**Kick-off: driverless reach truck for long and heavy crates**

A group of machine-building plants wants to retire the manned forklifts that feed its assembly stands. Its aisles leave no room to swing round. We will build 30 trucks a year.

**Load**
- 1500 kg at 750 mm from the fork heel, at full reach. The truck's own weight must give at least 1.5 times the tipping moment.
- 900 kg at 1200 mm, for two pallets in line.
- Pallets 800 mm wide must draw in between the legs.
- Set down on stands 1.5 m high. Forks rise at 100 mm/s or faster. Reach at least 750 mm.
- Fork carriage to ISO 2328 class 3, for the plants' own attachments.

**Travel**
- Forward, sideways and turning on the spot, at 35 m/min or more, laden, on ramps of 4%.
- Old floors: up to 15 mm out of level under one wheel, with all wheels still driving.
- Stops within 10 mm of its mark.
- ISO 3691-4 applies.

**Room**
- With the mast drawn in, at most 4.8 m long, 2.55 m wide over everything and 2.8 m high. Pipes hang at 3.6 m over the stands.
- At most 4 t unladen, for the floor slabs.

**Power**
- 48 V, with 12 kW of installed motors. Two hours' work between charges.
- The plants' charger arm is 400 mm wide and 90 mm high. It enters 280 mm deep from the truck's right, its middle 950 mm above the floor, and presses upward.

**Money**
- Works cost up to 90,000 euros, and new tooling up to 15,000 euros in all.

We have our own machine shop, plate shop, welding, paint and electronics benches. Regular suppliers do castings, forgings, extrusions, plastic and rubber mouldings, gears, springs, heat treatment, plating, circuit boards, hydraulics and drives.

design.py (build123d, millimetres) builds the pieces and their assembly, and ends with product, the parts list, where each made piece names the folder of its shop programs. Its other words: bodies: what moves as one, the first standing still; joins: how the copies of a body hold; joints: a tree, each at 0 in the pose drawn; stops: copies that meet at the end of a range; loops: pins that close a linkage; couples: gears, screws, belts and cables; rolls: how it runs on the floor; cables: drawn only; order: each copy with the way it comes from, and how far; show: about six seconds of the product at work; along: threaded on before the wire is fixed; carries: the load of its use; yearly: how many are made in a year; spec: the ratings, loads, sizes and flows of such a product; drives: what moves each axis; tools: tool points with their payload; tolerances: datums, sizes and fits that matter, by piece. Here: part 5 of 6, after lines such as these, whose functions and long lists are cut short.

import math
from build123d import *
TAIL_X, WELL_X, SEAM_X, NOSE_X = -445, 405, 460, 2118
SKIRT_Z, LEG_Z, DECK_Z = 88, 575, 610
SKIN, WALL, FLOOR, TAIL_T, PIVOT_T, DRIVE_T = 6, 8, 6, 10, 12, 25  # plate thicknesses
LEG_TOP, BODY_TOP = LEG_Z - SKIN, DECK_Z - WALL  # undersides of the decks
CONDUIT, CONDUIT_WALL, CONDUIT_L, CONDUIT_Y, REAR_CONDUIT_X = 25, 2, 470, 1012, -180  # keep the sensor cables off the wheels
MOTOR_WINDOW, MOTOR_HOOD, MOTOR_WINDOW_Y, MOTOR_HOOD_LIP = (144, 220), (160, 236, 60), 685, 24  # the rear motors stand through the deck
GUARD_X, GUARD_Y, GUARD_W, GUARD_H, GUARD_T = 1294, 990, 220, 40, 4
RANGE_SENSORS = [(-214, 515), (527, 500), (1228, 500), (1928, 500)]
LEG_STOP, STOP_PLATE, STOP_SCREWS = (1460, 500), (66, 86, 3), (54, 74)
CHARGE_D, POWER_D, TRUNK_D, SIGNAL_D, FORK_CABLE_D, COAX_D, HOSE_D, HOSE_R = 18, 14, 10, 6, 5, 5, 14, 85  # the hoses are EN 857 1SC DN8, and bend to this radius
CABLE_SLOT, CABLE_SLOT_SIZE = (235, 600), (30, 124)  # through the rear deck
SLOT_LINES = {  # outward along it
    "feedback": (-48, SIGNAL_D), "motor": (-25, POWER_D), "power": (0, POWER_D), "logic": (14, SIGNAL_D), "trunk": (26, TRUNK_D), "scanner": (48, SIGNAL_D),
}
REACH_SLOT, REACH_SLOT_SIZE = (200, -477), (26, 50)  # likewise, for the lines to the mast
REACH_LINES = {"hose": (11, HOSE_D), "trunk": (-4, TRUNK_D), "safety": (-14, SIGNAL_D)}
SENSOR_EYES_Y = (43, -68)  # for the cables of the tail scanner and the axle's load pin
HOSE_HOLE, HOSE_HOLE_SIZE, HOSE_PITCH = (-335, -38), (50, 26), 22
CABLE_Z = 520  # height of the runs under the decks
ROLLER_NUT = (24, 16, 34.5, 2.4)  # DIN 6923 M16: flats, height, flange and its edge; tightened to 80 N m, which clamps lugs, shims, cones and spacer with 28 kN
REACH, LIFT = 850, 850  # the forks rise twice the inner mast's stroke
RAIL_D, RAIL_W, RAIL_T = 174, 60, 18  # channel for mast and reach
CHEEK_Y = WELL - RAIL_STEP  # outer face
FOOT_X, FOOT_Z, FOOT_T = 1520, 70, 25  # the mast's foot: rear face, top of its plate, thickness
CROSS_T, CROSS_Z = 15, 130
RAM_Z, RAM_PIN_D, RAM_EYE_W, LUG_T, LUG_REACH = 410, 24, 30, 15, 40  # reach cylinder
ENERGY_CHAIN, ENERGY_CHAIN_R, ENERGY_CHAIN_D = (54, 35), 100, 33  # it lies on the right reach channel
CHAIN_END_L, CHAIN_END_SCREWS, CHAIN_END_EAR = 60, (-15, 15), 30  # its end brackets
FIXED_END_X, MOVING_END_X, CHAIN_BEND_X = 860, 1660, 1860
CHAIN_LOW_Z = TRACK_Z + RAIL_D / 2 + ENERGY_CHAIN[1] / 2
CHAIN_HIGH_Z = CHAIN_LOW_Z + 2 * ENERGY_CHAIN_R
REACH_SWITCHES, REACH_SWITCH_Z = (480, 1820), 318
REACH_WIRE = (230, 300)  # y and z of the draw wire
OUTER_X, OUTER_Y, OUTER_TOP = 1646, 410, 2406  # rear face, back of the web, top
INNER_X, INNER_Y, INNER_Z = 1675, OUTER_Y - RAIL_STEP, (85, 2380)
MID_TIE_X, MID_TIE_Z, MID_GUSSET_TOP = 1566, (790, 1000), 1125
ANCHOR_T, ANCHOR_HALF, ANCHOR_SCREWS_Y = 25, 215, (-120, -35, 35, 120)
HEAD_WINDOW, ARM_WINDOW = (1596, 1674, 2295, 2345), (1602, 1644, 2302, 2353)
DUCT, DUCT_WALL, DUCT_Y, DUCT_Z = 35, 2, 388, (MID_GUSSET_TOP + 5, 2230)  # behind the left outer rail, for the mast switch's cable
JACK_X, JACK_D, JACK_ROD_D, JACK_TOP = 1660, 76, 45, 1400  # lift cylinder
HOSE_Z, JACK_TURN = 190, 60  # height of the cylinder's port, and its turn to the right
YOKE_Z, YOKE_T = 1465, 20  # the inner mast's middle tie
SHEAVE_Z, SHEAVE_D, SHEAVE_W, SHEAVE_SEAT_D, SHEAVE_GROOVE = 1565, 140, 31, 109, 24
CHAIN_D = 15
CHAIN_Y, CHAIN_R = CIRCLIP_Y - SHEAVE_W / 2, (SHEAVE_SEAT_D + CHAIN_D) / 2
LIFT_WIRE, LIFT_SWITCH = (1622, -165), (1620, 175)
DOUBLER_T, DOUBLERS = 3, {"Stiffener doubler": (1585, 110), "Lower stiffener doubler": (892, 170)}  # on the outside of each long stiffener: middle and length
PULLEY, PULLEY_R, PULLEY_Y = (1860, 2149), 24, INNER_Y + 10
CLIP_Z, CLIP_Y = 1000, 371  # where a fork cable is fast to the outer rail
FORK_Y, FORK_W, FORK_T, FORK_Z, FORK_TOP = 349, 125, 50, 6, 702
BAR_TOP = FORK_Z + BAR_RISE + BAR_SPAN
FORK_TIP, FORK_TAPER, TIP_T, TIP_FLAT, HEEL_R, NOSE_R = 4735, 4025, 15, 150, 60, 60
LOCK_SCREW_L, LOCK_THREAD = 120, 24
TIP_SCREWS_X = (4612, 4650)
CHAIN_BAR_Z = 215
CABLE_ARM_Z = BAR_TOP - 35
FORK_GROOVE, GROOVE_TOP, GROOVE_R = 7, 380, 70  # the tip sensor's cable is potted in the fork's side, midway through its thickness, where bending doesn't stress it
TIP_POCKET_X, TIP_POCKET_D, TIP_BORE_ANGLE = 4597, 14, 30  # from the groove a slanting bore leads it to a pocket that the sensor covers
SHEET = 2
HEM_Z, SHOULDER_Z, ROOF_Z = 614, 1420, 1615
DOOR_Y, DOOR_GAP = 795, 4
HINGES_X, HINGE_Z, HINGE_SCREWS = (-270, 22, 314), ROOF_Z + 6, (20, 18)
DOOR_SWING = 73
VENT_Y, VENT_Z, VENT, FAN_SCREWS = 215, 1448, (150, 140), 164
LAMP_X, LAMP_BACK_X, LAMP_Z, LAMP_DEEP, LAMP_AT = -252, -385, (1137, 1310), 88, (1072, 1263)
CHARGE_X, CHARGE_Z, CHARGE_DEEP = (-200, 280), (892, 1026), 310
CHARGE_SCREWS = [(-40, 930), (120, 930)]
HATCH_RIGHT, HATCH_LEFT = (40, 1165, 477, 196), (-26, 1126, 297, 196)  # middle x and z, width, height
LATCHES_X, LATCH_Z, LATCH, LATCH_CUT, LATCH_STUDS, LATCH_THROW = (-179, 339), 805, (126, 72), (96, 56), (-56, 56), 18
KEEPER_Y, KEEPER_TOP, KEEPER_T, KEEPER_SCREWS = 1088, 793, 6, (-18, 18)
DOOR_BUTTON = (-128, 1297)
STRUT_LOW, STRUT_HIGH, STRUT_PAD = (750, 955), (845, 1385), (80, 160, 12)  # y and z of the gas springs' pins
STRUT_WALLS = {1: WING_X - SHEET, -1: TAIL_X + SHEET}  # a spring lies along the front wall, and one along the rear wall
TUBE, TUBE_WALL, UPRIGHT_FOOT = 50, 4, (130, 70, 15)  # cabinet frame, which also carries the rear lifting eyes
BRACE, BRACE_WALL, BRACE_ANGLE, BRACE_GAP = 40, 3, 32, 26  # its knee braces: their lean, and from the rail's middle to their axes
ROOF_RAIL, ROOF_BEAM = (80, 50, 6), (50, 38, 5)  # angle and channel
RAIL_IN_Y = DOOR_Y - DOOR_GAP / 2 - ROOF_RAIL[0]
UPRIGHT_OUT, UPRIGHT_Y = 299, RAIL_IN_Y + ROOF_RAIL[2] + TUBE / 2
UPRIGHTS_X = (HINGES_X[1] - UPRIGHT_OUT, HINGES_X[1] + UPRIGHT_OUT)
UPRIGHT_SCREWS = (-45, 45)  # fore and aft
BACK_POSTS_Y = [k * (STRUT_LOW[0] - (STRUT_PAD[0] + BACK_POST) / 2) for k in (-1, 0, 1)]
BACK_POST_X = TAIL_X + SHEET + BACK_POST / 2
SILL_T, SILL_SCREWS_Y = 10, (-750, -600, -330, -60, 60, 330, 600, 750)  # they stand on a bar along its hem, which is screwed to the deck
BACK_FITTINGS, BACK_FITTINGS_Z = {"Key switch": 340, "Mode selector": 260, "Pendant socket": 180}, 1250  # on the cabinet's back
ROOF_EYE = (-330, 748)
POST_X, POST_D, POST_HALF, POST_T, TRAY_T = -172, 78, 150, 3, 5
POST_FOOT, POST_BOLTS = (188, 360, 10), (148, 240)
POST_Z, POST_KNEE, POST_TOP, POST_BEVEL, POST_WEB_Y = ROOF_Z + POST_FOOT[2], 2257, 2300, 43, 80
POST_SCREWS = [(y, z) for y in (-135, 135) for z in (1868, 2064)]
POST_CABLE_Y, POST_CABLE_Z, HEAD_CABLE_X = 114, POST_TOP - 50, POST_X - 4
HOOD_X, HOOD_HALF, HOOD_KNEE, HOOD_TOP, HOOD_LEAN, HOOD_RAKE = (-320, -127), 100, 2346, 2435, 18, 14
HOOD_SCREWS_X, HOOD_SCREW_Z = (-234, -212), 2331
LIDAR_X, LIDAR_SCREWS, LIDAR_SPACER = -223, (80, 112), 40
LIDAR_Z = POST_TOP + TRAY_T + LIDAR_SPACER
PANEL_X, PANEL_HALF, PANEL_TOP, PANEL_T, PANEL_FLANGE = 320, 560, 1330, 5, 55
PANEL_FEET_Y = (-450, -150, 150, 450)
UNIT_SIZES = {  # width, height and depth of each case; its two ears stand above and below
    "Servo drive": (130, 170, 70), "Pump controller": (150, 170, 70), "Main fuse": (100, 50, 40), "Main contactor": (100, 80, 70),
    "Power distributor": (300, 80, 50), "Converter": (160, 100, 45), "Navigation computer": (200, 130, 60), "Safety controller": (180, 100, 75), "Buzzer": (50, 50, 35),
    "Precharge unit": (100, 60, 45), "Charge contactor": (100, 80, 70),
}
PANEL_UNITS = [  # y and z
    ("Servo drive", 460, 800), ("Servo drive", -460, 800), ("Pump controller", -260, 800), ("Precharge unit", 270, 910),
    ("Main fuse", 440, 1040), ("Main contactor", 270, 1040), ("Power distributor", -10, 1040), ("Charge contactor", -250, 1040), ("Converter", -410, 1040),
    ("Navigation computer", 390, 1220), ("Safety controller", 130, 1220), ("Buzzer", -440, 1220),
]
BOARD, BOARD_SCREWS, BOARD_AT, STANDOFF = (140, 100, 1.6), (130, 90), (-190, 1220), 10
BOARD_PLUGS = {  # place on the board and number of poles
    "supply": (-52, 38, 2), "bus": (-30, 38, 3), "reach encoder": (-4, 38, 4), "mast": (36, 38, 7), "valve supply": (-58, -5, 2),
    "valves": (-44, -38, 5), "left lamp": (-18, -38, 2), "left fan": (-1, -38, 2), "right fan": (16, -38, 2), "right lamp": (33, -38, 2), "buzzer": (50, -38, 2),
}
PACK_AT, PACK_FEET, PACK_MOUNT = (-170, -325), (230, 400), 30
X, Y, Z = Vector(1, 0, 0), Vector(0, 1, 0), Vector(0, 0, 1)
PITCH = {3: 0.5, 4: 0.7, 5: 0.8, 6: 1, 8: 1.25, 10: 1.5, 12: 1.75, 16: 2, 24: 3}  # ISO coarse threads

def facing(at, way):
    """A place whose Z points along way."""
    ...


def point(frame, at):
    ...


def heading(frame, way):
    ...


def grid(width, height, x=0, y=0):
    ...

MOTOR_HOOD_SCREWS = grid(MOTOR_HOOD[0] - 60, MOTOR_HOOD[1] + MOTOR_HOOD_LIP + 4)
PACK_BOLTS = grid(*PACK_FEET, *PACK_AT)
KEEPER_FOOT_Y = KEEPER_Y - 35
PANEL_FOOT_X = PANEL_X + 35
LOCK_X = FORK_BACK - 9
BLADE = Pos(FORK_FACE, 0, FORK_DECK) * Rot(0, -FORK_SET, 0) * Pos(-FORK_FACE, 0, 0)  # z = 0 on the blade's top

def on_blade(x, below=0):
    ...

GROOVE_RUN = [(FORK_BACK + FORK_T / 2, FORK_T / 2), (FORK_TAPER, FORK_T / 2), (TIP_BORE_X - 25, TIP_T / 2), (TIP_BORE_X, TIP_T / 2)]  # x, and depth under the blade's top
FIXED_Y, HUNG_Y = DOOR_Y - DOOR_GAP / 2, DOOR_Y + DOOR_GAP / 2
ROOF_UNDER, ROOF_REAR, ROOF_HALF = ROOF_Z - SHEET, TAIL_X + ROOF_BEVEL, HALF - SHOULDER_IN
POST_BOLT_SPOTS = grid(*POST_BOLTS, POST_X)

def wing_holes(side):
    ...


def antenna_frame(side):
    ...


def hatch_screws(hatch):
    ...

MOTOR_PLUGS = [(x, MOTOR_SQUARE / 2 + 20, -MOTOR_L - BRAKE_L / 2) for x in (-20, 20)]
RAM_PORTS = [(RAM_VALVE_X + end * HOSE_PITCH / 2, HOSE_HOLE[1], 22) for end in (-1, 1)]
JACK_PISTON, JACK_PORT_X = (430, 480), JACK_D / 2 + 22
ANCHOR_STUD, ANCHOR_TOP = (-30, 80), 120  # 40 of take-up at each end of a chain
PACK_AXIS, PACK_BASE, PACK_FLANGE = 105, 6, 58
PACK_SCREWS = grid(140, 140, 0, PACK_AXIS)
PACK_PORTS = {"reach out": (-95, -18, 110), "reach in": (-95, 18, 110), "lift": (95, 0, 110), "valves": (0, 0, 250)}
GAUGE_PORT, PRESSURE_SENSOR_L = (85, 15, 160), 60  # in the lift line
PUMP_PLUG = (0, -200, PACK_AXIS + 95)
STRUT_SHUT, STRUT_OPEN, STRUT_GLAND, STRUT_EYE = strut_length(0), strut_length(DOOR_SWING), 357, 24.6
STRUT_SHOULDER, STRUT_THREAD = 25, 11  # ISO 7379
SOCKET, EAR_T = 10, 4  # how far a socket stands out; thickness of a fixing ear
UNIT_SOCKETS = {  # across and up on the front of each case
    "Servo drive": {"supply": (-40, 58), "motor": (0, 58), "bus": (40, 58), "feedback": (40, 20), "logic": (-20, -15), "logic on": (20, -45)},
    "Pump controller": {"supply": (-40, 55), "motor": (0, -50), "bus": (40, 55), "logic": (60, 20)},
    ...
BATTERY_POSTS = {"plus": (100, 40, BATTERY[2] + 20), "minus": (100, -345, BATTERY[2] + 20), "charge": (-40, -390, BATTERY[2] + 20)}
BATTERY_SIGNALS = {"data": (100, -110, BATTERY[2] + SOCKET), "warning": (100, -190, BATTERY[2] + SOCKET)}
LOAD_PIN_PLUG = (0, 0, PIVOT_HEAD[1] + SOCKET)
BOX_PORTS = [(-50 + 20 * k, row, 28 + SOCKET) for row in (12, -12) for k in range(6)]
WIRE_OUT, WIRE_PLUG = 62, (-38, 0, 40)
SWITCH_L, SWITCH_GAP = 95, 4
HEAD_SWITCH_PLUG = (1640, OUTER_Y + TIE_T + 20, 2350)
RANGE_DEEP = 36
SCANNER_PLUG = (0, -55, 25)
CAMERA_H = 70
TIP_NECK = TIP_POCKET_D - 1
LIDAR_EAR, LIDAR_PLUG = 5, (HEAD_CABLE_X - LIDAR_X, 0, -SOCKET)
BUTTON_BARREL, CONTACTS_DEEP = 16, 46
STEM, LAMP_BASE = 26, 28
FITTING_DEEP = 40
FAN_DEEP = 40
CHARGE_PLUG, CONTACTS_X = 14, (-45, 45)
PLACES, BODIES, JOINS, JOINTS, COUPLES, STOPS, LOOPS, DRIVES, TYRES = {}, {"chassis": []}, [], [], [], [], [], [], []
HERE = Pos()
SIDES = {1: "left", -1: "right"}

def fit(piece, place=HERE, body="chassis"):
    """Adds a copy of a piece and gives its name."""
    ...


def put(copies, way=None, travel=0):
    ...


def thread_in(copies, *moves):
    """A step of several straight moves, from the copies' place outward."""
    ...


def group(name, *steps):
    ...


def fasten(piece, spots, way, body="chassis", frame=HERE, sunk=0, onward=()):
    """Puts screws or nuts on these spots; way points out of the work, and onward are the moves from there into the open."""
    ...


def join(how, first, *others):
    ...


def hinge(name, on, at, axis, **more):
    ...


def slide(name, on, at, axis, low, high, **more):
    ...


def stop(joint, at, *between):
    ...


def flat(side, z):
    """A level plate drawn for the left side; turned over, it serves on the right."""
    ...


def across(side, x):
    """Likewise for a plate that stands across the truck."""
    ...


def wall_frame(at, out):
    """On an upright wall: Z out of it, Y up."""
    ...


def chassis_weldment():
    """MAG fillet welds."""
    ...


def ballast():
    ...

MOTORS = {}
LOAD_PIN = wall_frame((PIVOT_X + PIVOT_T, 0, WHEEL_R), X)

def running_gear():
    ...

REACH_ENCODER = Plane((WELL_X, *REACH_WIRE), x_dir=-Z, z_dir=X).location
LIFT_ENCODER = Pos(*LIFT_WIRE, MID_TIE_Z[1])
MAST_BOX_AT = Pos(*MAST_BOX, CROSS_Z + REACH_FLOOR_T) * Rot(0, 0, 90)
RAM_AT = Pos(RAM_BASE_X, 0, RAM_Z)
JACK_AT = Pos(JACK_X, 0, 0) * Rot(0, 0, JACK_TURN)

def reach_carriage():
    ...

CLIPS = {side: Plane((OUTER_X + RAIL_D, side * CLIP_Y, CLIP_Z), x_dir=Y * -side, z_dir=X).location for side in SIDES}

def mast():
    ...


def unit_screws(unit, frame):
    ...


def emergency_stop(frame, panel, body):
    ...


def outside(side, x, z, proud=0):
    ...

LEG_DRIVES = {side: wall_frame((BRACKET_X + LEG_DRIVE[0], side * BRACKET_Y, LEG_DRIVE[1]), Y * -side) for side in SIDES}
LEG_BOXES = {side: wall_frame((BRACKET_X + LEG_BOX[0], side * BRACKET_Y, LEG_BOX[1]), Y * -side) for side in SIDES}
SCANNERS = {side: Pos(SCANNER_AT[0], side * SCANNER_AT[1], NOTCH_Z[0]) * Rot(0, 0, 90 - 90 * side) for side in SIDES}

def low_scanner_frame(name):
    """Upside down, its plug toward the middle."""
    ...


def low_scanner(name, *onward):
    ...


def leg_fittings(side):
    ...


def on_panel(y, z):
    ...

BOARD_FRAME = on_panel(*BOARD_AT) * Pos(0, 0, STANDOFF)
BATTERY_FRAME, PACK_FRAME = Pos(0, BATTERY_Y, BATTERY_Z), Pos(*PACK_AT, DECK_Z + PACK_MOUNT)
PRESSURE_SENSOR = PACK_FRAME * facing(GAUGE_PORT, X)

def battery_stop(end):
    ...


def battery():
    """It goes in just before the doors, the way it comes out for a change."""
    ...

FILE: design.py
def power_bay():
    panel, corners = [put(fit("Control panel", Pos(PANEL_X, 0, 0)))], grid(*BOARD_SCREWS)
    for unit, y, z in PANEL_UNITS:
        panel += [put(fit(unit, on_panel(y, z)), -X, 20), unit_screws(unit, on_panel(y, z))]
    panel += [put([fit("Standoff", BOARD_FRAME * Pos(x, y, -STANDOFF)) for x, y in corners], -X, 12), put(fit("Control board", BOARD_FRAME), -X, 20),
              fasten("Cap screw M3x6", [(x, y, BOARD[2]) for x, y in corners], Z, "chassis", BOARD_FRAME)]
    pack = [put(fit("Pump manifold", PACK_FRAME)), put(fit("Pressure sensor", PRESSURE_SENSOR), X, 20)]
    for piece, end in (("Pump motor", -1), ("Oil tank", 1)):
        pack += [put(fit(piece, PACK_FRAME), Z, 250), *[fasten("Cap screw M8x20, thread lock", [(x, end * PACK_FLANGE, z)], Y * end, "chassis", PACK_FRAME,
                onward=[X * x]) for x, z in PACK_SCREWS]]
    seals = [fit("Reach slot seal", Pos(*REACH_SLOT, BODY_TOP)), fit("Hose slot seal", Pos(*HOSE_HOLE, BODY_TOP) * Rot(0, 0, 90)),
             *[fit("Leg slot seal", Pos(0, side * CABLE_SLOT[1], BODY_TOP) * across(side, CABLE_SLOT[0])) for side in SIDES]]
    steps = [put(seals, Z, 20), put([fit("Motor hood", Pos(0, side * MOTOR_WINDOW_Y, DECK_Z)) for side in SIDES], Z, 70),
             fasten("Cap screw M5x10", [(x, side * MOTOR_WINDOW_Y + y, DECK_Z + SHEET) for side in SIDES for x, y in MOTOR_HOOD_SCREWS], Z), *battery_stop(-1),
             group("control panel", *panel), put("@control panel", Z, 50),
             fasten("Cap screw M8x16, thread lock", [(PANEL_FOOT_X, y, DECK_Z + PANEL_T) for y in PANEL_FEET_Y], Z),
             put([fit("Pump mount", Pos(x, y, DECK_Z)) for x, y in PACK_BOLTS], Z, 20), group("power pack", *pack), put("@power pack", Z, 50),
             fasten("Nut M8, thread lock", [(x, y, PACK_BASE) for x, y in grid(*PACK_FEET)], Z, "chassis", PACK_FRAME)]
    for side in SIDES:
        steps += [put([fit("Latch keeper", Pos(0, side * KEEPER_Y, DECK_Z) * across(side, x)) for x in LATCHES_X], Z, 20),
                  fasten("Cap screw M8x16, thread lock", [(x + u, side * KEEPER_FOOT_Y, DECK_Z + KEEPER_T) for x in LATCHES_X for u in KEEPER_SCREWS], Z)]
    return steps


FANS = {side: wall_frame((WELL_X - SHEET, side * VENT_Y, VENT_Z), -X) for side in SIDES}
LIDAR_FRAME = Pos(LIDAR_X, 0, LIDAR_Z)
BACK_FRAMES = {piece: wall_frame((TAIL_X, y, BACK_FITTINGS_Z), -X) for piece, y in BACK_FITTINGS.items()}


def strut_pads(side, at, body):
    return {end: fit("Strut pad", wall_frame((x, side * at[0], at[1]), X * -end), body) for end, x in STRUT_WALLS.items()}


def cabinet():
    """A welded and braced tube frame with its skin TIG welded on."""
    roof, front, rail_under = fit("Cabinet roof"), fit("Cabinet front"), ROOF_UNDER - ROOF_RAIL[2]
    beams = [fit("Roof beam", Pos(POST_X + end * POST_BOLTS[0] / 2, 0, ROOF_UNDER) * Rot(-90, 0, 0)) for end in (-1, 1)]
    steps, pads = [put(beams[0])], [strut_pads(side, STRUT_LOW, "chassis") for side in SIDES]
    out = Vector(1, -1, 0).normalized()
    fittings = [fasten("Button screw M8x16", wing_holes(1), out), fasten("Nut M8, thread lock", [Vector(at) - out * SHEET for at in wing_holes(1)], -out)]
    front_pads, rear_pads = [[pair[end] for pair in pads] for end in STRUT_WALLS]
    for side in SIDES:
        rail = fit("Roof rail", Pos(0, side * RAIL_IN_Y, ROOF_UNDER) * across(side, HINGES_X[1]))
        boss = fit("Roof eye boss", Pos(ROOF_EYE[0], side * ROOF_EYE[1], rail_under))
        uprights, feet = [[fit(piece, Pos(x, side * UPRIGHT_Y, z)) for x in UPRIGHTS_X]
                          for piece, z in (("Cabinet upright", DECK_Z + UPRIGHT_FOOT[2]), ("Upright foot", DECK_Z))]
        braces = [fit("Knee brace", Pos(0, side * UPRIGHT_Y, rail_under) * across(end, HINGES_X[1] + end * BRACE_GAP) * Rot(0, -BRACE_ANGLE, 0)) for end in (-1, 1)]
        seal = fit("Roof seal", Pos(0, side * FIXED_Y, ROOF_UNDER) * across(side, HINGES_X[1]))
        join("weld", rail, *beams, boss, *uprights, *braces, roof)
        join("weld", boss, uprights[0])
        join("glue", rail, seal)
        for upright, foot, brace in zip(uprights, feet, braces):
            join("weld", upright, foot, brace)
        steps += [put(rail, Y * side, 30), put(uprights, -Z, 60), put([boss, *braces], Y * side, 70), put(feet, -Z, 20)]
        fittings.append(put(seal, Y * side, 20))
    join("weld", front, roof, *front_pads)
    sill, posts = fit("Back sill", Pos(BACK_POST_X, 0, DECK_Z)), [fit("Back post", Pos(BACK_POST_X, y, DECK_Z + SILL_T)) for y in BACK_POSTS_Y]
    join("weld", roof, *beams, *rear_pads, sill, *posts)
    join("weld", sill, *posts)
    for pad, post in zip(rear_pads, posts[::-2]):
        join("weld", post, pad)
    for piece, frame in [*BACK_FRAMES.items(), *[("Antenna", antenna_frame(side)) for side in SIDES]]:
        fittings += [put(fit(piece, frame), heading(frame, Z), 50), fasten("Panel nut", [(0, 0, -SHEET)], -Z, "chassis", frame, 20)]
    steps += [put(beams[1], Z, 60), put(front, X, 100), put(front_pads, -X, 20), put(roof, Z, 1100), put(sill, -Z, 20), put(posts, X, 20),
              *[thread_in(pad, X * 50, Y * side * 400) for side, pad in zip(SIDES, rear_pads)], *fittings,
              put([fit("Filter fan", FANS[side]) for side in SIDES], -X, 20),
              *[fasten("Button screw M4x10", [(u, v, -SHEET) for u, v in grid(FAN_SCREWS, FAN_SCREWS)], -Z, "chassis", FANS[side]) for side in SIDES]]
    return [group("cabinet", *steps), put("@cabinet", Z, 800),
            *[fasten("Cap screw M12x40", [(x + u, side * UPRIGHT_Y, DECK_Z + UPRIGHT_FOOT[2]) for x in UPRIGHTS_X for u in UPRIGHT_SCREWS], Z,
                     onward=[Z * 190, Y * side * 500]) for side in SIDES],
            *[fasten("Cap screw M8x20, thread lock", [(BACK_POST_X, y, DECK_Z + SILL_T) for y in SILL_SCREWS_Y if y * side > 0], Z, onward=[X * 50, Y * side * 1150])
              for side in SIDES],
            fasten("Nut M12, thread lock", [(x + u, side * UPRIGHT_Y, BODY_TOP) for side in SIDES for x in UPRIGHTS_X for u in UPRIGHT_SCREWS], -Z),
            put([fit("Eye bolt", Pos(ROOF_EYE[0], side * ROOF_EYE[1], ROOF_Z)) for side in SIDES], Z, 45)]


def scanner_post():
    foot, tray = fit("Post foot", Pos(POST_X, 0, ROOF_Z)), fit("Head tray")
    faces = [fit("Post face", Pos(POST_X + end * (POST_D - POST_T) / 2, 0, 0)) for end in (-1, 1)]
    webs, sides = [fit("Post web", Pos(POST_X, side * (POST_WEB_Y + POST_T / 2), 0)) for side in SIDES], [fit("Post side", across(side, POST_X)) for side in SIDES]
    for face in faces:
        join("weld", face, foot, tray, *webs, *sides)
    join("weld", foot, *sides)
    spots = grid(*LIDAR_SCREWS)
    steps = [put(foot), put(faces[0], Z, 20), put(webs, X, 60), put(sides, X, 60), put(faces[1], X, 20), put(tray, Z, 20),
             fasten("Button screw M4x8, thread lock", [(POST_X + POST_D / 2, y, z) for y, z in POST_SCREWS], X),
             put(fit("Post grommet", facing((POST_X, POST_WEB_Y, POST_CABLE_Z), Y)), -Y, 15), put(fit("Head grommet", Pos(HEAD_CABLE_X, 0, POST_TOP)), Z, 15),
             put([fit("Scanner spacer", LIDAR_FRAME * Pos(x, y, -LIDAR_SPACER)) for x, y in spots], Z, 50),
             put([fit("Navigation scanner", LIDAR_FRAME), fit("Navigation scanner window", LIDAR_FRAME)], Z, 30),
             fasten("Cap screw M5x50", [(x, y, LIDAR_EAR) for x, y in spots], Z, "chassis", LIDAR_FRAME), put(fit("Head hood"), Z, 210),
             *[fasten("Button screw M4x8, thread lock", [(x, side * HOOD_HALF, HOOD_SCREW_Z) for x in HOOD_SCREWS_X], Y * side) for side in SIDES]]
    return [group("scanner post", *steps), put("@scanner post", Z, 30), fasten("Cap screw M8x30", [(x, y, POST_Z) for x, y in POST_BOLT_SPOTS], Z),
            fasten("Nut M8, thread lock", [(x, y, ROOF_UNDER - ROOF_BEAM[2]) for x, y in POST_BOLT_SPOTS], -Z, sunk=ROOF_BEAM[1], onward=[X * 15, Y * 1300]),
            put(fit("Roof grommet", Pos(POST_X, POST_CABLE_Y, ROOF_UNDER)), -Z, 25)]


LAMPS = {side: wall_frame((LAMP_X, side * LAMP_AT[0], LAMP_AT[1]), -X) for side in SIDES}
CHARGER = Pos(sum(CHARGE_X) / 2, -CHARGE_SCREWS[0][1], CHARGE_Z[1])


def door(side):
    word, out = SIDES[side], Y * side
    body, hatch = f"{word} door", HATCH_LEFT if side > 0 else HATCH_RIGHT
    wall = fit(f"Door wall {word}", HERE, body)
    cap = fit(f"Door cap {word}", HERE, body)
    bar = fit("Hinge bar", Pos(HINGES_X[1], side * (DOOR_Y + HINGE_SCREWS[0]), ROOF_UNDER), body)
    opening = outside(side, *hatch[:2], -SHEET)
    frame, pads, pocket = fit(f"Hatch frame {word}", opening, body), strut_pads(side, STRUT_HIGH, body), fit(f"Lamp pocket {word}", Pos(0, 0, sum(LAMP_Z) / 2), body)
    lids = [fit("Lamp pocket lid", flat(side, z), body) for z in (LAMP_Z[0] - SHEET / 2, LAMP_Z[1] + SHEET / 2)]
    join("weld", wall, cap, frame, *pads.values(), pocket, *lids)
    join("weld", cap, bar)
    join("weld", pocket, *lids)
    steps = [put(wall), put(frame, -out, 20), *[put(pad, X * -end, 20) for end, pad in pads.items()], put(pocket, -out, 30), put(lids, -out, 30)]
    if side < 0:
        box = [fit("Charge pocket floor", Pos(0, 0, CHARGE_Z[0] - SHEET), body), fit("Charge pocket", Pos(0, 0, CHARGE_Z[0]), body),
               fit("Charge pocket roof", Pos(0, 0, CHARGE_Z[1]), body)]
        join("weld", wall, *box)
        join("weld", box[1], box[0], box[2])
        steps += [put(name, Y, 30) for name in box]
    steps += [put(cap, Z, 130), put(bar, -Z, 20),
              thread_in([fit("Signal lamp", LAMPS[side], body), fit("Signal lamp dome", LAMPS[side], body)], -X * 30, out * 100),
              fasten("Panel nut", [(0, 0, -SHEET)], -Z, body, LAMPS[side])]
    button = outside(side, *DOOR_BUTTON)
    if side > 0:
        steps += emergency_stop(button, SHEET, body)
    else:
        contacts = [fit("Charging block", CHARGER, body), *[fit("Charging contact", CHARGER * Pos(x, 0, 0), body) for x in CONTACTS_X]]
        steps += [put(fit("Start button", button, body), out, 35), fasten("Panel nut", [(0, 0, -SHEET)], -Z, body, button), thread_in(contacts, -Z * 20, out * 250),
                  fasten("Button screw M6x12, thread lock", [(x, -y, CHARGE_Z[1] + SHEET) for x, y in CHARGE_SCREWS], Z, body)]
    latches, cases = [], []
    for k, x in enumerate(LATCHES_X):
        name, place = f"{word} latch {k + 1}", outside(side, x, LATCH_Z)
        unit = [fit("Door latch", place, body), fit("Latch slider", place, name)]
        slide(name, body, place.position, Z, 0, LATCH_THROW)
        stop(name, 0, *unit)
        stop(name, LATCH_THROW, *unit)
        latches.append(name)
        cases.append(unit[0])
        steps += [put(unit, out, 50), fasten("Nut M5", [(u, 0, -SHEET) for u in LATCH_STUDS], -Z, body, place)]
    hang, upper_pins = [], []
    for end, wall_x in STRUT_WALLS.items():
        pad_x, inward, tube = wall_x - end * STRUT_PAD[2], X * -end, f"{word} {'front' if end > 0 else 'rear'} gas spring"
        low, high = [Vector(pad_x - end * STRUT_SHOULDER / 2, side * y, z) for y, z in (STRUT_LOW, STRUT_HIGH)]
        place, rod = Plane(low, x_dir=high - low, z_dir=X).location, f"{tube} rod"
        strut = [fit("Gas spring tube", place, tube), fit("Gas spring rod", place, rod)]
        pins = [fit("Strut pin", facing((pad_x, at.Y, at.Z), inward), owner) for at, owner in ((low, "chassis"), (high, body))]
        hinge(tube, "chassis", low, X)
        slide(rod, tube, high, (high - low).normalized(), 0, STRUT_OPEN - STRUT_SHUT)
        LOOPS.append({"between": [rod, body], "at": list(high), "axis": [1, 0, 0]})
        hang += [put(strut, out, 400), thread_in(pins[0], inward * 45, out * 400)]
        upper_pins.append(thread_in(pins[1], inward * 60, Vector(hatch[0] - pad_x + end * 60, 0, hatch[1] - high.Z), out * 350))
    hang += [group(body, *steps), thread_in(f"@{body}", Z * 20, out * 400)]
    for x in HINGES_X:
        place = Pos(0, side * DOOR_Y, HINGE_Z) * across(side, x)
        hang += [put([fit("Hinge fixed leaf", place), fit("Hinge door leaf", place, body)], Z, 20),
                 *[fasten("Button screw M6x12, thread lock", [(end * HINGE_SCREWS[1], leaf * HINGE_SCREWS[0], -3) for end in (-1, 1)], Z, owner, place)
                   for leaf, owner in ((-1, "chassis"), (1, body))]]
    hang += [*upper_pins, put(fit(f"Hatch {word}", opening, body), out, 20),
             fasten("Hatch screw M4x8, thread lock", [(u, v, SHEET) for u, v in hatch_screws(hatch)], Z, body, opening)]
    hinge(body, "chassis", (HINGES_X[1], side * DOOR_Y, HINGE_Z), X * side, range=[0, DOOR_SWING], after={name: LATCH_THROW for name in latches},
          holds_by=strut)
    stop(body, 0, cases[0], f"Latch keeper-{2 - side}")
    stop(body, DOOR_SWING, *strut)
    return hang


ORDER = [*chassis_weldment(), *running_gear(), *reach_carriage(), *ballast(), *low_scanner("tail", X * 100, -Z * 200), *mast(), *leg_fittings(1), *leg_fittings(-1),
         *power_bay(), *cabinet(), *scanner_post(), *battery(), *door(1), *door(-1)]

# ---------------------------------------------------------------- cables, hoses and chains
# Rails
#   48 V, 250 A: battery, main fuse, main contactor, distributor (50 mm2).
#     The precharge unit bridges the contactor with 22 ohm. The safety controller closes the contactor when the drives stand at 90 %, and reads its mirror contact.
#     The distributor's fused ways feed the four servo drives (50 A each, 100 A for 3 s, 2 x 10 mm2) and the pump controller (100 A, 2 x 25 mm2).
#     The controller lifts only at creep speed, so the sum stays under the main fuse. The cores of one way are drawn as one cable
#     A 25 A fuse ahead of the contactor feeds the converter (4 mm2), so that the controls stay alive after a stop. The key switch turns the converter on.
#   24 V, 30 A: converter to control board (7.5 A), safety controller with its sensors (8 A), navigation computer with its scanner (4 A),
#     the "logic" sockets of the servo drives, looped from rear to front on each side (1.25 A each with brake and encoder), and that of the pump controller (0.5 A).
#     So nothing draws on the 48 V link while it is precharged.
#     The sensors that the board feeds have a 1 A fuse of their own.
#   3.3 V, 0.15 A: regulator on the control board, for its processor and CAN transceiver.
#   Charging, 58 V, 100 A: contacts in the right door, charge contactor with its 125 A fuse, battery's charge socket (2 x 25 mm2 and a pilot core).
#     The contacts are dead until the truck stands still and the pilot contact has met the charger.
# Drivers and inputs
#   Wheel motors and their 24 V brakes: "motor" socket of each servo drive; safety encoders: its "feedback" socket.
#     The rear drives are on the panel, the front ones in the legs.
#   Pump motor: pump controller. Lift, lower, reach-out and reach-in valves, both lamps, both fans and the buzzer: low-side switches on the control board.
#     The valves' plus comes from a relay contact of the safety controller, by way of the board; their freewheel diodes return to it, and to nothing else.
#   Stop buttons, start button, seven safety scanners, range sensors, floor cameras and reach switches: safety controller,
#     those in a leg through its junction box and trunk. The five low scanners look out 80 above the floor; what a wheel hides from them is narrower than a 70 mm leg.
#     A stop opens the contactor's coil, the valves' plus and the torque-off line in each drive's "bus" cable; the brakes fall and the valves shut.
#   Two-channel mast switch: safety controller, by a cable of its own. With the mast off its lowest 150, the drives hold their safely limited speed.
#   Lift pressure sensor and axle load pin: safety controller. Lifting and reaching out stop when the rear wheels keep only a third of their empty load,
#     0.9 kN less on the pin than at rated load, which derates a load at the middle of the blades to 1070 kg.
#     Lowering stops when the pressure falls under that of the empty carriage: its chains are going slack.
#   Lift and reach encoders (CAN), top-of-lift switch and fork tip sensors: control board, those on the mast through its junction box and trunk.
#   Navigation scanner and both antennas: navigation computer.
#   Battery management: its CAN lead gives the navigation computer the charge, the temperatures and the limits for drawing and braking current.
#     Its warning contact lets the safety controller stop the truck before the management opens.
#   Mode selector (automatic, off, hand) and pendant socket: safety controller. By hand, a pendant with an enabling switch drives and lowers at creep speed.
CABLES = []


def cable(d, *route, finish="black rubber", radius=None):
    """Straight runs with rounded corners; a fourth number is that corner's own radius.
    A body's name in the route hands the following points to that body, and the span up to them hangs free."""
    runs, through = [["chassis"]], []
    for item in route:
        if isinstance(item, str):
            runs.append([item])
        else:
            runs[-1].append((*item, radius or 3.2 * d)[:4])
    for body, *corners in (run for run in runs if run[1:]):
        points = [Vector(corner[:3]) for corner in corners]
        ways = [(b - a).normalized() for a, b in zip(points, points[1:])]
        marks = [(points[0], ways[0])]
        for corner, at, before, after in zip(corners[1:], points[1:], ways, ways[1:]):
            setback = corner[3] * math.tan(math.radians(before.get_angle(after)) / 2)
            marks += [(at - before * setback, before), (at + after * setback, after)]
        marks.append((points[-1], ways[-1]))
        through += [[body, list(at), list(way)] for k, (at, way) in enumerate(marks) if not k or (at - marks[k - 1][0]).length > 0.5]
    CABLES.append({"d": d, "finish": finish, "through": through})


def socket(unit, name, frame=None, copy=0):
    frame = frame or PLACES[unit][copy]
    return point(frame, (*UNIT_SOCKETS[unit][name], UNIT_SIZES[unit][2] + SOCKET))


def board_plug(name):
    return point(BOARD_FRAME, (*BOARD_PLUGS[name][:2], BOARD[2] + SOCKET))


def lead(at, lane, z=None):
    """Out of a socket on the panel to a lane in front of it, then up or down."""
    return [at, (lane, at.Y, at.Z)] + [(lane, at.Y, z)] * bool(z)


def patch(d, start, end, lane, z=None, **more):
    """From one socket on the panel to another, straight or by way of a height."""
    cable(d, *lead(start, lane, z), *reversed(lead(end, lane, z)), **more)


def slot_y(side, line):
    return side * (CABLE_SLOT[1] + SLOT_LINES[line][0])


def to_leg(at, lane, z, y, low):
    """From a socket on the panel down through the deck, to turn into a leg."""
    return [*lead(at, lane, z), (lane, y, z), (CABLE_SLOT[0], y, 780), (CABLE_SLOT[0], y, low)]


def wire_panel():
    safety, share, contactor = "Safety controller", "Power distributor", "Main contactor"
    plus, minus = [point(BATTERY_FRAME, BATTERY_POSTS[pole]) for pole in ("plus", "minus")]
    for post, end, finish in ((plus, socket("Main fuse", "in"), "red rubber"), (minus, socket(share, "minus"), "black rubber")):
        cable(POWER_D, post, (post.X, post.Y, end.Z), (end.X - 70, end.Y, end.Z), end, finish=finish)
    patch(POWER_D, socket("Main fuse", "out"), socket(contactor, "in"), 190, finish="red rubber")
    patch(POWER_D, socket(contactor, "out"), socket(share, "plus"), 190, finish="red rubber")
    for pole in ("in", "out"):
        patch(SIGNAL_D, socket(contactor, f"tap {pole}"), socket("Precharge unit", pole), 215, finish="red rubber")
    patch(POWER_D, socket(share, "pump"), socket("Pump controller", "supply"), 150)
    patch(SIGNAL_D, socket("Main fuse", "controls"), socket("Converter", "plus"), 240, 1105, finish="red rubber")
    patch(SIGNAL_D, socket(share, "converter"), socket("Converter", "minus"), 225, 985)
    patch(SIGNAL_D, socket("Converter", "board"), board_plug("supply"), 235, 1310)
    patch(SIGNAL_D, socket("Converter", "safety"), socket(safety, "supply"), 170, 1290)
    patch(SIGNAL_D, socket("Converter", "computer"), socket("Navigation computer", "supply"), 160, 1320)
    patch(SIGNAL_D, socket(safety, "coil"), socket(contactor, "coil"), 212)
    patch(SIGNAL_D, socket(safety, "precharge"), socket("Precharge unit", "coil"), 155)
    patch(SIGNAL_D, socket(safety, "charge"), socket("Charge contactor", "coil"), 160)
    patch(SIGNAL_D, socket(safety, "computer"), socket("Navigation computer", "bus"), 212)
    patch(SIGNAL_D, socket(safety, "board"), board_plug("bus"), 212)
    patch(SIGNAL_D, socket(safety, "valves"), board_plug("valve supply"), 200)
    patch(SIGNAL_D, socket(safety, "pump"), socket("Pump controller", "bus"), 212, 1130)
    patch(SIGNAL_D, board_plug("buzzer"), socket("Buzzer", "in"), 250)
    patch(SIGNAL_D, socket("Converter", "pump"), socket("Pump controller", "logic"), 205)
    for line, end in (("data", socket("Navigation computer", "battery")), ("warning", socket(safety, "battery"))):
        plug = point(BATTERY_FRAME, BATTERY_SIGNALS[line])
        cable(SIGNAL_D, plug, (plug.X, plug.Y, end.Z), (plug.X, end.Y, end.Z), end)
    for piece, start, lane, z in (("Key switch", socket("Converter", "key"), 195, 1370), ("Mode selector", socket(safety, "mode"), 185, 1350),
                                  ("Pendant socket", socket(safety, "pendant"), 185, 1335)):
        end = point(BACK_FRAMES[piece], (0, 0, -FITTING_DEEP))
        cable(SIGNAL_D, *lead(start, lane, z), (end.X + 50, start.Y, z), (end.X + 50, end.Y, z), (end.X + 50, end.Y, end.Z), end)
    for side, word in SIDES.items():
        start, (end, bend) = socket("Navigation computer", f"{word} antenna"), [point(antenna_frame(side), (0, 0, -BUTTON_BARREL - more)) for more in (0, 70)]
        cable(COAX_D, *lead(start, 212, bend.Z), (bend.X + 60, start.Y, bend.Z), *[(bend.X + 60, bend.Y, bend.Z)] * (side < 0), bend, end)
    scanner, top, web = point(LIDAR_FRAME, LIDAR_PLUG), 1500, POST_CABLE_Z
    start = socket("Navigation computer", "scanner")
    cable(SIGNAL_D, *lead(start, 212, top), (POST_X, start.Y, top), (POST_X, POST_CABLE_Y, top), (POST_X, POST_CABLE_Y, web), (scanner.X, 0, web), scanner)
    start, plug = board_plug("reach encoder"), point(REACH_ENCODER, WIRE_PLUG)
    cable(SIGNAL_D, *lead(start, 222, 680), (CABLE_SLOT[0], plug.Y, 680), (CABLE_SLOT[0], plug.Y, RAM_Z), (plug.X, plug.Y, RAM_Z), plug)
    start, plug = board_plug("valves"), point(PACK_FRAME, PACK_PORTS["valves"])
    cable(TRUNK_D, *lead(start, plug.X), (plug.X, plug.Y, start.Z), plug)
    start, plug = socket(safety, "pressure"), point(PRESSURE_SENSOR, (0, 0, PRESSURE_SENSOR_L))
    cable(SIGNAL_D, *lead(start, 70), (70, plug.Y, start.Z), (70, plug.Y, plug.Z), plug)
    start, plug = socket("Pump controller", "motor"), point(PACK_FRAME, PUMP_PLUG)
    cable(POWER_D, *lead(start, 120, 930), (plug.X, plug.Y, 930), plug)

    def by_the_ram(name, lane, gap, y, z):
        """Down through a gap between the distributor's plugs and an eye in the deck, to turn back beside the reach cylinder."""
        return [*lead(socket(safety, name), lane, 1160), (228, gap, 1080), (228, gap, 780), (CABLE_SLOT[0], y, 720), (CABLE_SLOT[0], y, z)]

    y, plug = SENSOR_EYES_Y[0], point(low_scanner_frame("tail"), SCANNER_PLUG)
    cable(SIGNAL_D, *by_the_ram("tail scanner", 140, 65, y, RAM_Z + 5), (-300, y, RAM_Z + 5), (plug.X, 78, 300), (plug.X, 78, plug.Z), plug)
    plug = point(LOAD_PIN, LOAD_PIN_PLUG)
    cable(SIGNAL_D, *by_the_ram("load", 125, -42, SENSOR_EYES_Y[1], plug.Z), (CABLE_SLOT[0], plug.Y, plug.Z), plug)


def motor_plugs(end, side):
    return sorted((point(MOTORS[end, side], plug) for plug in MOTOR_PLUGS), key=lambda at: (round(abs(at.Y)), -at.X))

def wire_side(side):
    word, safety, drive = SIDES[side], "Safety controller", "Servo drive"

    def mirror_y(*points):
        return [(x, side * y, z) for x, y, z in points]

    rear = on_panel(*next(at for unit, *at in PANEL_UNITS if unit == drive and at[0] * side > 0))
    patch(POWER_D, socket("Power distributor", f"rear {word}"), socket(drive, "supply", rear), 180)
    patch(SIGNAL_D, socket(safety, f"{word} drive"), socket(drive, "bus", rear), 203, 1110)
    for line, plug, lane, low, free in zip(("motor", "feedback"), motor_plugs("rear", side), (185, 212), (500, 530), (556, 565)):
        y = slot_y(side, line)
        cable(SLOT_LINES[line][1], *lead(socket(drive, line, rear), lane), (lane, y, 740), (CABLE_SLOT[0], y, 680), (CABLE_SLOT[0], y, low), (plug.X, y, low),
              (plug.X, y, free), "rear axle", plug - Y * side * 5, plug)
    plug, fan, y, z = point(SCANNERS[side], SCANNER_PLUG), point(FANS[side], (0, 0, FAN_DEEP)), CABLE_SLOT[1] + 10, CABLE_Z + 40
    cable(SIGNAL_D, *to_leg(socket(safety, f"{word} scanner"), 185, 1150, slot_y(side, "scanner"), z), *mirror_y((170, 648, z), (110, y, z), (plug.X, y, z), (plug.X, y, plug.Z)),
          plug)
    cable(SIGNAL_D, *lead(board_plug(f"{word} fan"), 270, 1230), (270, fan.Y, fan.Z - 90), (270, fan.Y, fan.Z), fan)

    supply, motor, bus, sense, logic = [socket(drive, name, LEG_DRIVES[side]) for name in ("supply", "motor", "bus", "feedback", "logic")]
    power, feedback = motor_plugs("front", side)
    patch(SIGNAL_D, socket("Converter", f"{word} drives"), socket(drive, "logic", rear), 140, *[945] * (side > 0))
    y = slot_y(side, "logic")
    cable(SIGNAL_D, *lead(socket(drive, "logic on", rear), 160), (160, y, 735), (CABLE_SLOT[0], y, 680), (CABLE_SLOT[0], y, 505), (logic.X, y, 505),
          (logic.X, y, logic.Z), logic)
    y = slot_y(side, "power")
    cable(POWER_D, *to_leg(socket("Power distributor", f"front {word}"), 198, 912, y, CABLE_Z), (supply.X, y, CABLE_Z), (supply.X, y, supply.Z), supply)
    cable(POWER_D, motor, *mirror_y((motor.X, 580, motor.Z), (power.X, 580, motor.Z)), (power.X, power.Y, motor.Z), power)
    cable(SIGNAL_D, sense, *mirror_y((sense.X, 627, sense.Z), (1300, 627, sense.Z)), (feedback.X, feedback.Y, sense.Z), feedback)
    ports, y = sorted((point(LEG_BOXES[side], port) for port in BOX_PORTS), key=lambda at: (-round(at.Z), at.X)), slot_y(side, "trunk")
    cable(TRUNK_D, *to_leg(socket(safety, f"{word} leg"), 172, 1122, y, 490), (600, y, 490), (600, y, ports[0].Z), (ports[0].X, y, ports[0].Z), ports[0])
    cable(SIGNAL_D, ports[2], *mirror_y((ports[2].X, 605, ports[2].Z), (ports[2].X, 605, 300), (bus.X, 605, 340), (bus.X, 605, bus.Z)), bus)

    def along_floor(k, x, lower=0):
        """From a socket of the leg's box down to the floor, and along it to x."""
        (row, column), at = divmod(k, 6), ports[k]
        lane, low = 655 + 15 * row, 100 + 24 * row + 8 * int(abs(column - 2.5)) - lower
        return [at, *mirror_y((at.X, lane, at.Z), (at.X, lane, low), (x, lane, low))]

    def from_box(k, x, y, z):
        """Then across to y, and up to z."""
        run = along_floor(k, x)
        return [*run, *mirror_y((x, y, run[-1][2]), (x, y, z))]

    sensors, near = [point(outside(side, x, z), (0, 0, -RANGE_DEEP)) for x, z in RANGE_SENSORS], 1050
    z = BODY_TOP - CONDUIT / 2
    cable(SIGNAL_D, *from_box(6, 570, 990, 470), *mirror_y((340, 990, 470), (340, CONDUIT_Y, z), (sensors[0].X, CONDUIT_Y, z), (sensors[0].X, CONDUIT_Y, sensors[0].Z)),
          sensors[0])
    cable(SIGNAL_D, *from_box(7, sensors[1].X, near, sensors[1].Z), sensors[1])
    cable(SIGNAL_D, *from_box(9, sensors[2].X, near, sensors[2].Z), sensors[2])
    z = LEG_TOP - CONDUIT / 2
    cable(SIGNAL_D, *from_box(11, 1120, CONDUIT_Y, z), *mirror_y((sensors[3].X, CONDUIT_Y, z), (sensors[3].X, CONDUIT_Y, sensors[3].Z)), sensors[3])
    button, camera = point(outside(side, *LEG_STOP, STOP_PLATE[2]), (0, 10, -CONTACTS_DEEP)), Vector(GUARD_X, side * GUARD_Y, SKIRT_Z + FLOOR + CAMERA_H)
    cable(SIGNAL_D, *from_box(10, 1150, CONDUIT_Y, button.Z), (button.X, side * CONDUIT_Y, button.Z), button)
    cable(SIGNAL_D, *from_box(3, 1180, GUARD_Y, 200), (camera.X, camera.Y, 200), camera)
    flank, nose = [point(low_scanner_frame(f"{word} {where}"), SCANNER_PLUG) for where in ("side", "nose")]
    cable(SIGNAL_D, *along_floor(8, 940, 16), (940, flank.Y - side * 65, flank.Z), flank - Y * side * 65, flank)
    y = CABLE_SLOT[1] + 6
    cable(SIGNAL_D, *from_box(5, 1060, y, CABLE_Z), *mirror_y((nose.X, y, CABLE_Z), (nose.X, y, nose.Z)), nose)
    if side > 0:
        (back, front), y = [Vector(x, CHEEK_Y + SWITCH_GAP + SWITCH_L, REACH_SWITCH_Z) for x in REACH_SWITCHES], CABLE_SLOT[1] - 6
        cable(SIGNAL_D, *from_box(1, back.X, 575, back.Z), back)
        cable(SIGNAL_D, *from_box(4, 1090, y, CABLE_Z), (front.X, y, CABLE_Z), (front.X, y, front.Z), front)

    def over_hinge(x):
        """A hanging loop from the roof frame to the door."""
        return [*mirror_y((x, 640, 1540), (x, 640, 1480)), f"{word} door", *mirror_y((x, 870, 1480), (x, 870, 1560), (x, 1000, 1470))]

    start, button, x = socket(safety, f"{word} door"), point(outside(side, *DOOR_BUTTON), (0, 0, -CONTACTS_DEEP if side > 0 else -STEM)), -228
    cable(SIGNAL_D, *lead(start, 200, 1540), (x, start.Y, 1540), *over_hinge(x), *mirror_y((x, 1040, 1400), (button.X, 1040, 1360), (button.X, 1040, button.Z)), button)
    start, lamp, x = board_plug(f"{word} lamp"), point(LAMPS[side], (0, 0, -STEM)), -200
    cable(SIGNAL_D, *lead(start, 255, 1400), (x, start.Y, 1400), (x, start.Y, 1540), *over_hinge(x), (x, side * 1000, lamp.Z), (x, lamp.Y, lamp.Z), lamp)
    if side < 0:
        post, plug, end = point(BATTERY_FRAME, BATTERY_POSTS["charge"]), point(CHARGER, (0, 0, CHARGE_PLUG)), socket("Charge contactor", "battery")
        cable(CHARGE_D, post, post + Z * 70, (post.X, end.Y, end.Z), end, finish="orange rubber")
        cable(CHARGE_D, *lead(socket("Charge contactor", "contacts"), 140, 1520), (plug.X, -420, 1520), (plug.X, -620, 1520), (plug.X, -620, 1440), f"{word} door",
              (plug.X, -810, 1440), (plug.X, -810, 1530), (plug.X, plug.Y, 1530), plug, finish="orange rubber")


def wire_mast():
    ports, lanes = [point(MAST_BOX_AT, port) for port in BOX_PORTS], {line: REACH_SLOT[1] + offset for line, (offset, _) in REACH_LINES.items()}

    def chain_loop(y):
        """From the energy chain's fixed end round its bend."""
        turn = CHAIN_BEND_X + ENERGY_CHAIN_R
        return [(FIXED_END_X + CHAIN_END_L, y, CHAIN_LOW_Z), "reach", (CHAIN_BEND_X, y, CHAIN_LOW_Z), (turn, y, CHAIN_LOW_Z, ENERGY_CHAIN_R),
                (turn, y, CHAIN_HIGH_Z, ENERGY_CHAIN_R)]

    def to_carriage(line, x):
        """Down through the deck, forward through the well's wall and the energy chain, to turn inward at x."""
        y = lanes[line]
        return [(REACH_SLOT[0], y, CHAIN_LOW_Z), *chain_loop(y), (x, y, CHAIN_HIGH_Z)]

    y = REACH_SLOT[1]
    cable(ENERGY_CHAIN_D, (FIXED_END_X + CHAIN_END_L / 2, y, CHAIN_LOW_Z), *chain_loop(y), (MOVING_END_X + CHAIN_END_L / 2, y, CHAIN_HIGH_Z), finish="black plastic")
    for name, ram_port in zip(("reach out", "reach in"), RAM_PORTS):
        start, end = point(PACK_FRAME, PACK_PORTS[name]), point(RAM_AT, ram_port)
        cable(HOSE_D, start, (end.X - 44, start.Y, start.Z), (end.X, end.Y, start.Z), end, radius=HOSE_R)
    start, port, bend = point(PACK_FRAME, PACK_PORTS["lift"]), *[point(JACK_AT, (-JACK_PORT_X - more, 0, HOSE_Z)) for more in (0, 120)]
    cable(HOSE_D, start, (50, start.Y, start.Z), (REACH_SLOT[0], lanes["hose"], start.Z), *to_carriage("hose", 1465), (bend.X, bend.Y, CHAIN_HIGH_Z), bend, port, radius=HOSE_R)
    for line, start, lane, x, end in (("trunk", board_plug("mast"), 110, 1460, ports[0]), ("safety", socket("Safety controller", "mast"), 95, 1440, ports[1])):
        y = lanes[line]
        cable(REACH_LINES[line][1], *lead(start, lane, 1100), (lane, y, 1100), (lane, y, 760), (REACH_SLOT[0], y, 665), *to_carriage(line, x), (x, -400, CHAIN_HIGH_Z),
              (end.X, end.Y, 400), end)

    def from_box(k, z, x):
        """Up, and forward over the mast's foot."""
        return ["reach", ports[k], (ports[k].X, ports[k].Y, z), (x, ports[k].Y, z)]

    plug = point(LIFT_ENCODER, WIRE_PLUG)
    cable(SIGNAL_D, *from_box(11, 345, 1548), (1548, plug.Y, 420), (1548, plug.Y, plug.Z), plug)
    plug = Vector(*LIFT_SWITCH, INNER_Z[0] + LIFT + SWITCH_GAP + SWITCH_L)
    cable(SIGNAL_D, *from_box(10, 355, 1540), (1540, plug.Y, 355), (1540, plug.Y, 1058), (plug.X, plug.Y, 1058), plug)
    x, z = OUTER_X - DUCT / 2, sum(HEAD_WINDOW[2:]) / 2
    cable(SIGNAL_D, *from_box(9, 365, 1550), (1550, DUCT_Y, 365), (x, DUCT_Y, 365), (x, DUCT_Y, z), (*HEAD_SWITCH_PLUG[:2], z), HEAD_SWITCH_PLUG)
    for side, k in ((1, 8), (-1, 7)):
        gap, clip, (wheel_x, wheel_z) = OUTER_Y + 7, point(CLIPS[side], (15, 0, 4.2)), PULLEY
        beside, groove = [FORK_Y - (FORK_W + way * FORK_GROOVE) / 2 for way in (1, -1)]
        rise = [(1555, 370, 380), (1620, gap, 400), (OUTER_X + RAIL_D + 14, gap, 400), (clip.X + 8, abs(clip.Y), 440), (clip.X, abs(clip.Y), 520),
                (clip.X, abs(clip.Y), CLIP_Z + 10)]
        over = [(wheel_x + u * PULLEY_R, PULLEY_Y, wheel_z + v * PULLEY_R) for u, v in ((-1, 0), (-1, 1), (1, 1), (1, 0))]
        shank, neck = GROOVE_RUN[0][0], Pos(TIP_POCKET_X, FORK_Y, -TIP_T / 2) * Rot(0, 0, TIP_BORE_ANGLE)
        heel, *blade = [point(BLADE, (x, groove, -below)) for x, below in GROOVE_RUN]
        corner = GROOVE_R * (1 - math.tan(math.radians(22.5))) + 1  # it rounds the heel in two bends of 45 degrees
        down = [(wheel_x + PULLEY_R, PULLEY_Y, CABLE_ARM_Z + WALL), (wheel_x + PULLEY_R, PULLEY_Y, 500), (1960, beside, GROOVE_TOP + 30), (shank, beside, GROOVE_TOP + 30),
                (shank, beside, GROOVE_TOP - 10), (shank, groove, GROOVE_TOP - 50), (shank, groove, heel.Z + corner, GROOVE_R),
                (shank + corner, groove, on_blade(shank + corner, FORK_T / 2)[1], GROOVE_R), *blade, point(BLADE * neck, (-TIP_NECK / 2, 0, 0))]
        rise, over, down = [[(x, side * y, *more) for x, y, *more in run] for run in (rise, over, down)]
        cable(FORK_CABLE_D, *from_box(k, 380, 1555), *rise, "lift", *over, "fork carriage", *down, radius=PULLEY_R)
    for side in SIDES:
        y, back, front = side * CHAIN_Y, JACK_X - CHAIN_R, JACK_X + CHAIN_R
        dead, live = MID_TIE_Z[1] - ANCHOR_T + ANCHOR_TOP - 6, CHAIN_BAR_Z + ANCHOR_TOP - 6
        cable(CHAIN_D, "reach", (back, y, dead), (back, y, dead + 10), "lift", (back, y, SHEAVE_Z), (back, y, SHEAVE_Z + CHAIN_R), (front, y, SHEAVE_Z + CHAIN_R),
              (front, y, SHEAVE_Z),
              "fork carriage", (front, y, live + 10), (front, y, live), finish="blackened steel", radius=CHAIN_R)
    for fixed, frame, moving, eye in (("chassis", REACH_ENCODER, "reach", Vector(FOOT_X - CROSS_T - 18, *REACH_WIRE)),
                                      ("reach", LIFT_ENCODER, "lift", Vector(*LIFT_WIRE, YOKE_Z - 18))):
        start, way = point(frame, (0, 0, WIRE_OUT)), heading(frame, Z)
        cable(1, fixed, start, start + way, moving, eye - way, eye, finish="stainless steel")  # draw wire


wire_panel()
wire_side(1)
wire_side(-1)
wire_mast()

# ---------------------------------------------------------------- what each piece is made of, or bought as
ORANGE, BLACK, ZINC, BRIGHT, DARK = "#f26018 paint", "#2b2b2b paint", "zinc steel", "ground steel", "black plastic"
S355, S235, DC01, ALLOY, C45, LIGHT = "structural steel S355", "mild steel S235", "steel DC01", "alloy steel 42CrMo4", "steel C45", "aluminium 7075-T6"
RACE = "bearing steel 100Cr6"


def made(material, finish, *names, **more):
    return {name: {"folder": name.lower().replace(" ", "_"), "material": material, "finish": finish, **more} for name in names}


def bought(what, *parts, **more):
    """One unit as sold; each of its parts is a name, material, finish, grams and its threads."""
    return {name: {"bought": what, "material": material, "finish": finish, "grams": grams, **({"threads": threads} if threads else {}), **more}
            for name, material, finish, grams, *threads in parts}


def standard(norm, finish, *names):
    return {name: {"bought": f"{norm} {name.partition(',')[0].split()[-1]}", "finish": finish} for name in names}


def male(size, start, way, length, pitch=None):
    return {"male": True, "d": size, "pitch": pitch or PITCH[size], "from": list(start), "to": list(Vector(start) + way * length)}


def female(size, start, way, length, pitch=None):
    return male(size, start, way, length, pitch) | {"male": False}


def named(start):
    return [name for name in PLACES if name.startswith(start)]


O = (0, 0, 0)
PIECES = {
    **made(S355, ORANGE, "Spine", "Well wall", "Pivot wall", "Front pivot rib", "Rear pivot rib", "Rear plate", "Cylinder lug", "Reach channel", "Leg root",
           "Leg bulkhead", "Leg floor", "Drive plate", "Scanner shelf", "Leg deck",
           "Cover ledge", "Leg eye boss", "Roof eye boss", "Rear deck", "Leg tie", "Deck rib", "Scanner hanger", "Side scanner hanger", "Cabinet upright",
           "Upright foot", "Knee brace"),
    **made(S235, ORANGE, "Leg side", "Leg nose", "Rear side left", "Rear side right", "Deck step", "Camera guard", "Leg cover", "Motor cover", "Axle beam",
           "Hinge bar", "Strut pad", "Wheel conduit", "Battery runner", "Roof rail", "Roof beam", "Hatch frame left", "Hatch frame right", "Back post", "Back sill"),
    **made(S355, ORANGE, "Axle end", "Axle tube"),
    **made(DC01, ORANGE, "Cabinet front", "Cabinet roof", "Door wall left", "Door wall right", "Door cap left", "Door cap right", "Hatch left", "Hatch right",
           "Lamp pocket left", "Lamp pocket right", "Lamp pocket lid", "Charge pocket", "Charge pocket floor", "Charge pocket roof", "Motor hood"),
    **made(S355, BLACK, "Reach cheek", "Reach cross plate", "Reach floor", "Reach stop", "Trunnion block", "Roller stub", "Outer rail left", "Outer rail right",
           "Trunnion", "Mast foot", "Foot tie",
           "Foot gusset", "Middle tie", "Middle gusset", "Anchor plate", "Top bracket left", "Top bracket right", "Top tie", "Inner rail left", "Inner rail right",
           "Inner foot", "Inner yoke", "Inner arm", "Inner tie",
           "Long stiffener", "Short stiffener", *DOUBLERS, "Pulley lug", "Crosshead", "Carriage cheek", "Carriage bar", "Chain bar", "Cable arm", "Cable post",
           "Reach tie", "Fork end stop"),
    **made(S235, BLACK, "Ballast", "Stop plate", "Post foot", "Head tray", "Cable duct"),
    **made(DC01, BLACK, "Post face", "Post side", "Post web", "Head hood"),
    **made(S355, ZINC, "Latch keeper", "Battery stop"),
    **made(S235, ZINC, "Drive bracket", "Control panel"),
    **made(ALLOY, BRIGHT, "Sheave pin", "Hub shaft", "Mecanum roller axle"),
    **made(C45, "blackened steel", "Hub housing", "Chain sheave"),
    **made("ductile iron", "grey iron", "Mecanum roller core"),
    **made(ALLOY, "steel", "Mecanum roller spacer", "Abutment ring"),
    **made("rubber", "#d9622b rubber", "Mecanum roller tread"),
    **made(LIGHT, "#f2f2f2 aluminium", "Mecanum wheel plate left hand", "Mecanum wheel plate right hand", "Wheel drum"),
    **made("phosphor bronze", "bronze", "Thrust pad"),
    **made("FR4", "green plastic", "Control board"),
    **standard("ISO4762", ZINC, *named("Cap screw"), "Fork lock screw M12x120, thread lock"),
    **standard("ISO4762", "#5fb5b0 paint", "Wheel bolt M12x35, thread lock"),
    **standard("ISO7380", ZINC, *named("Button screw")),
    **standard("ISO7380", ORANGE, "Hatch screw M4x8, thread lock"),
    **standard("ISO10642", ZINC, *named("Countersunk screw")),
    **standard("ISO10642", ORANGE, "Cover screw M6x12"),
    **standard("ISO4032", ZINC, *named("Nut M")),
    **standard("ISO2338", BRIGHT, "Dowel pin 8x20"),
    **bought("forged fork arm ISO 2330, 125 x 50 x 2660, hooks ISO 2328 class 3A, 1250 kg at 750, ordered with cable grooves, bores and sensor holes",
             ("Fork", ALLOY, BLACK, 152000, female(12, (LOCK_X, 0, BAR_TOP), Z, LOCK_THREAD),
              *[female(4, point(BLADE, (x, 0, 0)), heading(BLADE, -Z), TIP_T) for x in TIP_SCREWS_X])),
    **bought("flange nut M16, smooth, class 8, zinc plated, DIN 6923", ("Roller nut M16, thread lock", "steel, class 8", ZINC, 52, female(16, O, Z, ROLLER_NUT[1]))),
    **bought("shim DIN 988 20 x 28, picked from 0.5 to 1.5 in steps of 0.1", ("Pack shim", "spring steel", "steel", 2)),
    **bought("spring pin ISO 8752 4 x 28", ("Anchor pin", "spring steel", "blackened steel", 2)),
    **bought("panel nut M22 x 1.5", ("Panel nut", "brass", "nickel", 6, female(22, O, Z, 5, 1.5))),
    **bought("sensor nut M18 x 1", ("Switch nut", "brass", "nickel", 8, female(18, O, Z, 4, 1))),
    **bought("hexagon standoff M3 x 10, male and female", ("Standoff", "brass", "nickel", 2, male(3, O, -Z, 6), female(3, (0, 0, STANDOFF), -Z, 7))),
    **bought("spacer sleeve 5.3 x 10 x 40", ("Scanner spacer", "aluminium", BLACK, 6)),
    **bought("eye bolt DIN580 M24, 1800 kg", ("Eye bolt", "forged steel C15E", BLACK, 809, male(24, O, -Z, 36))),
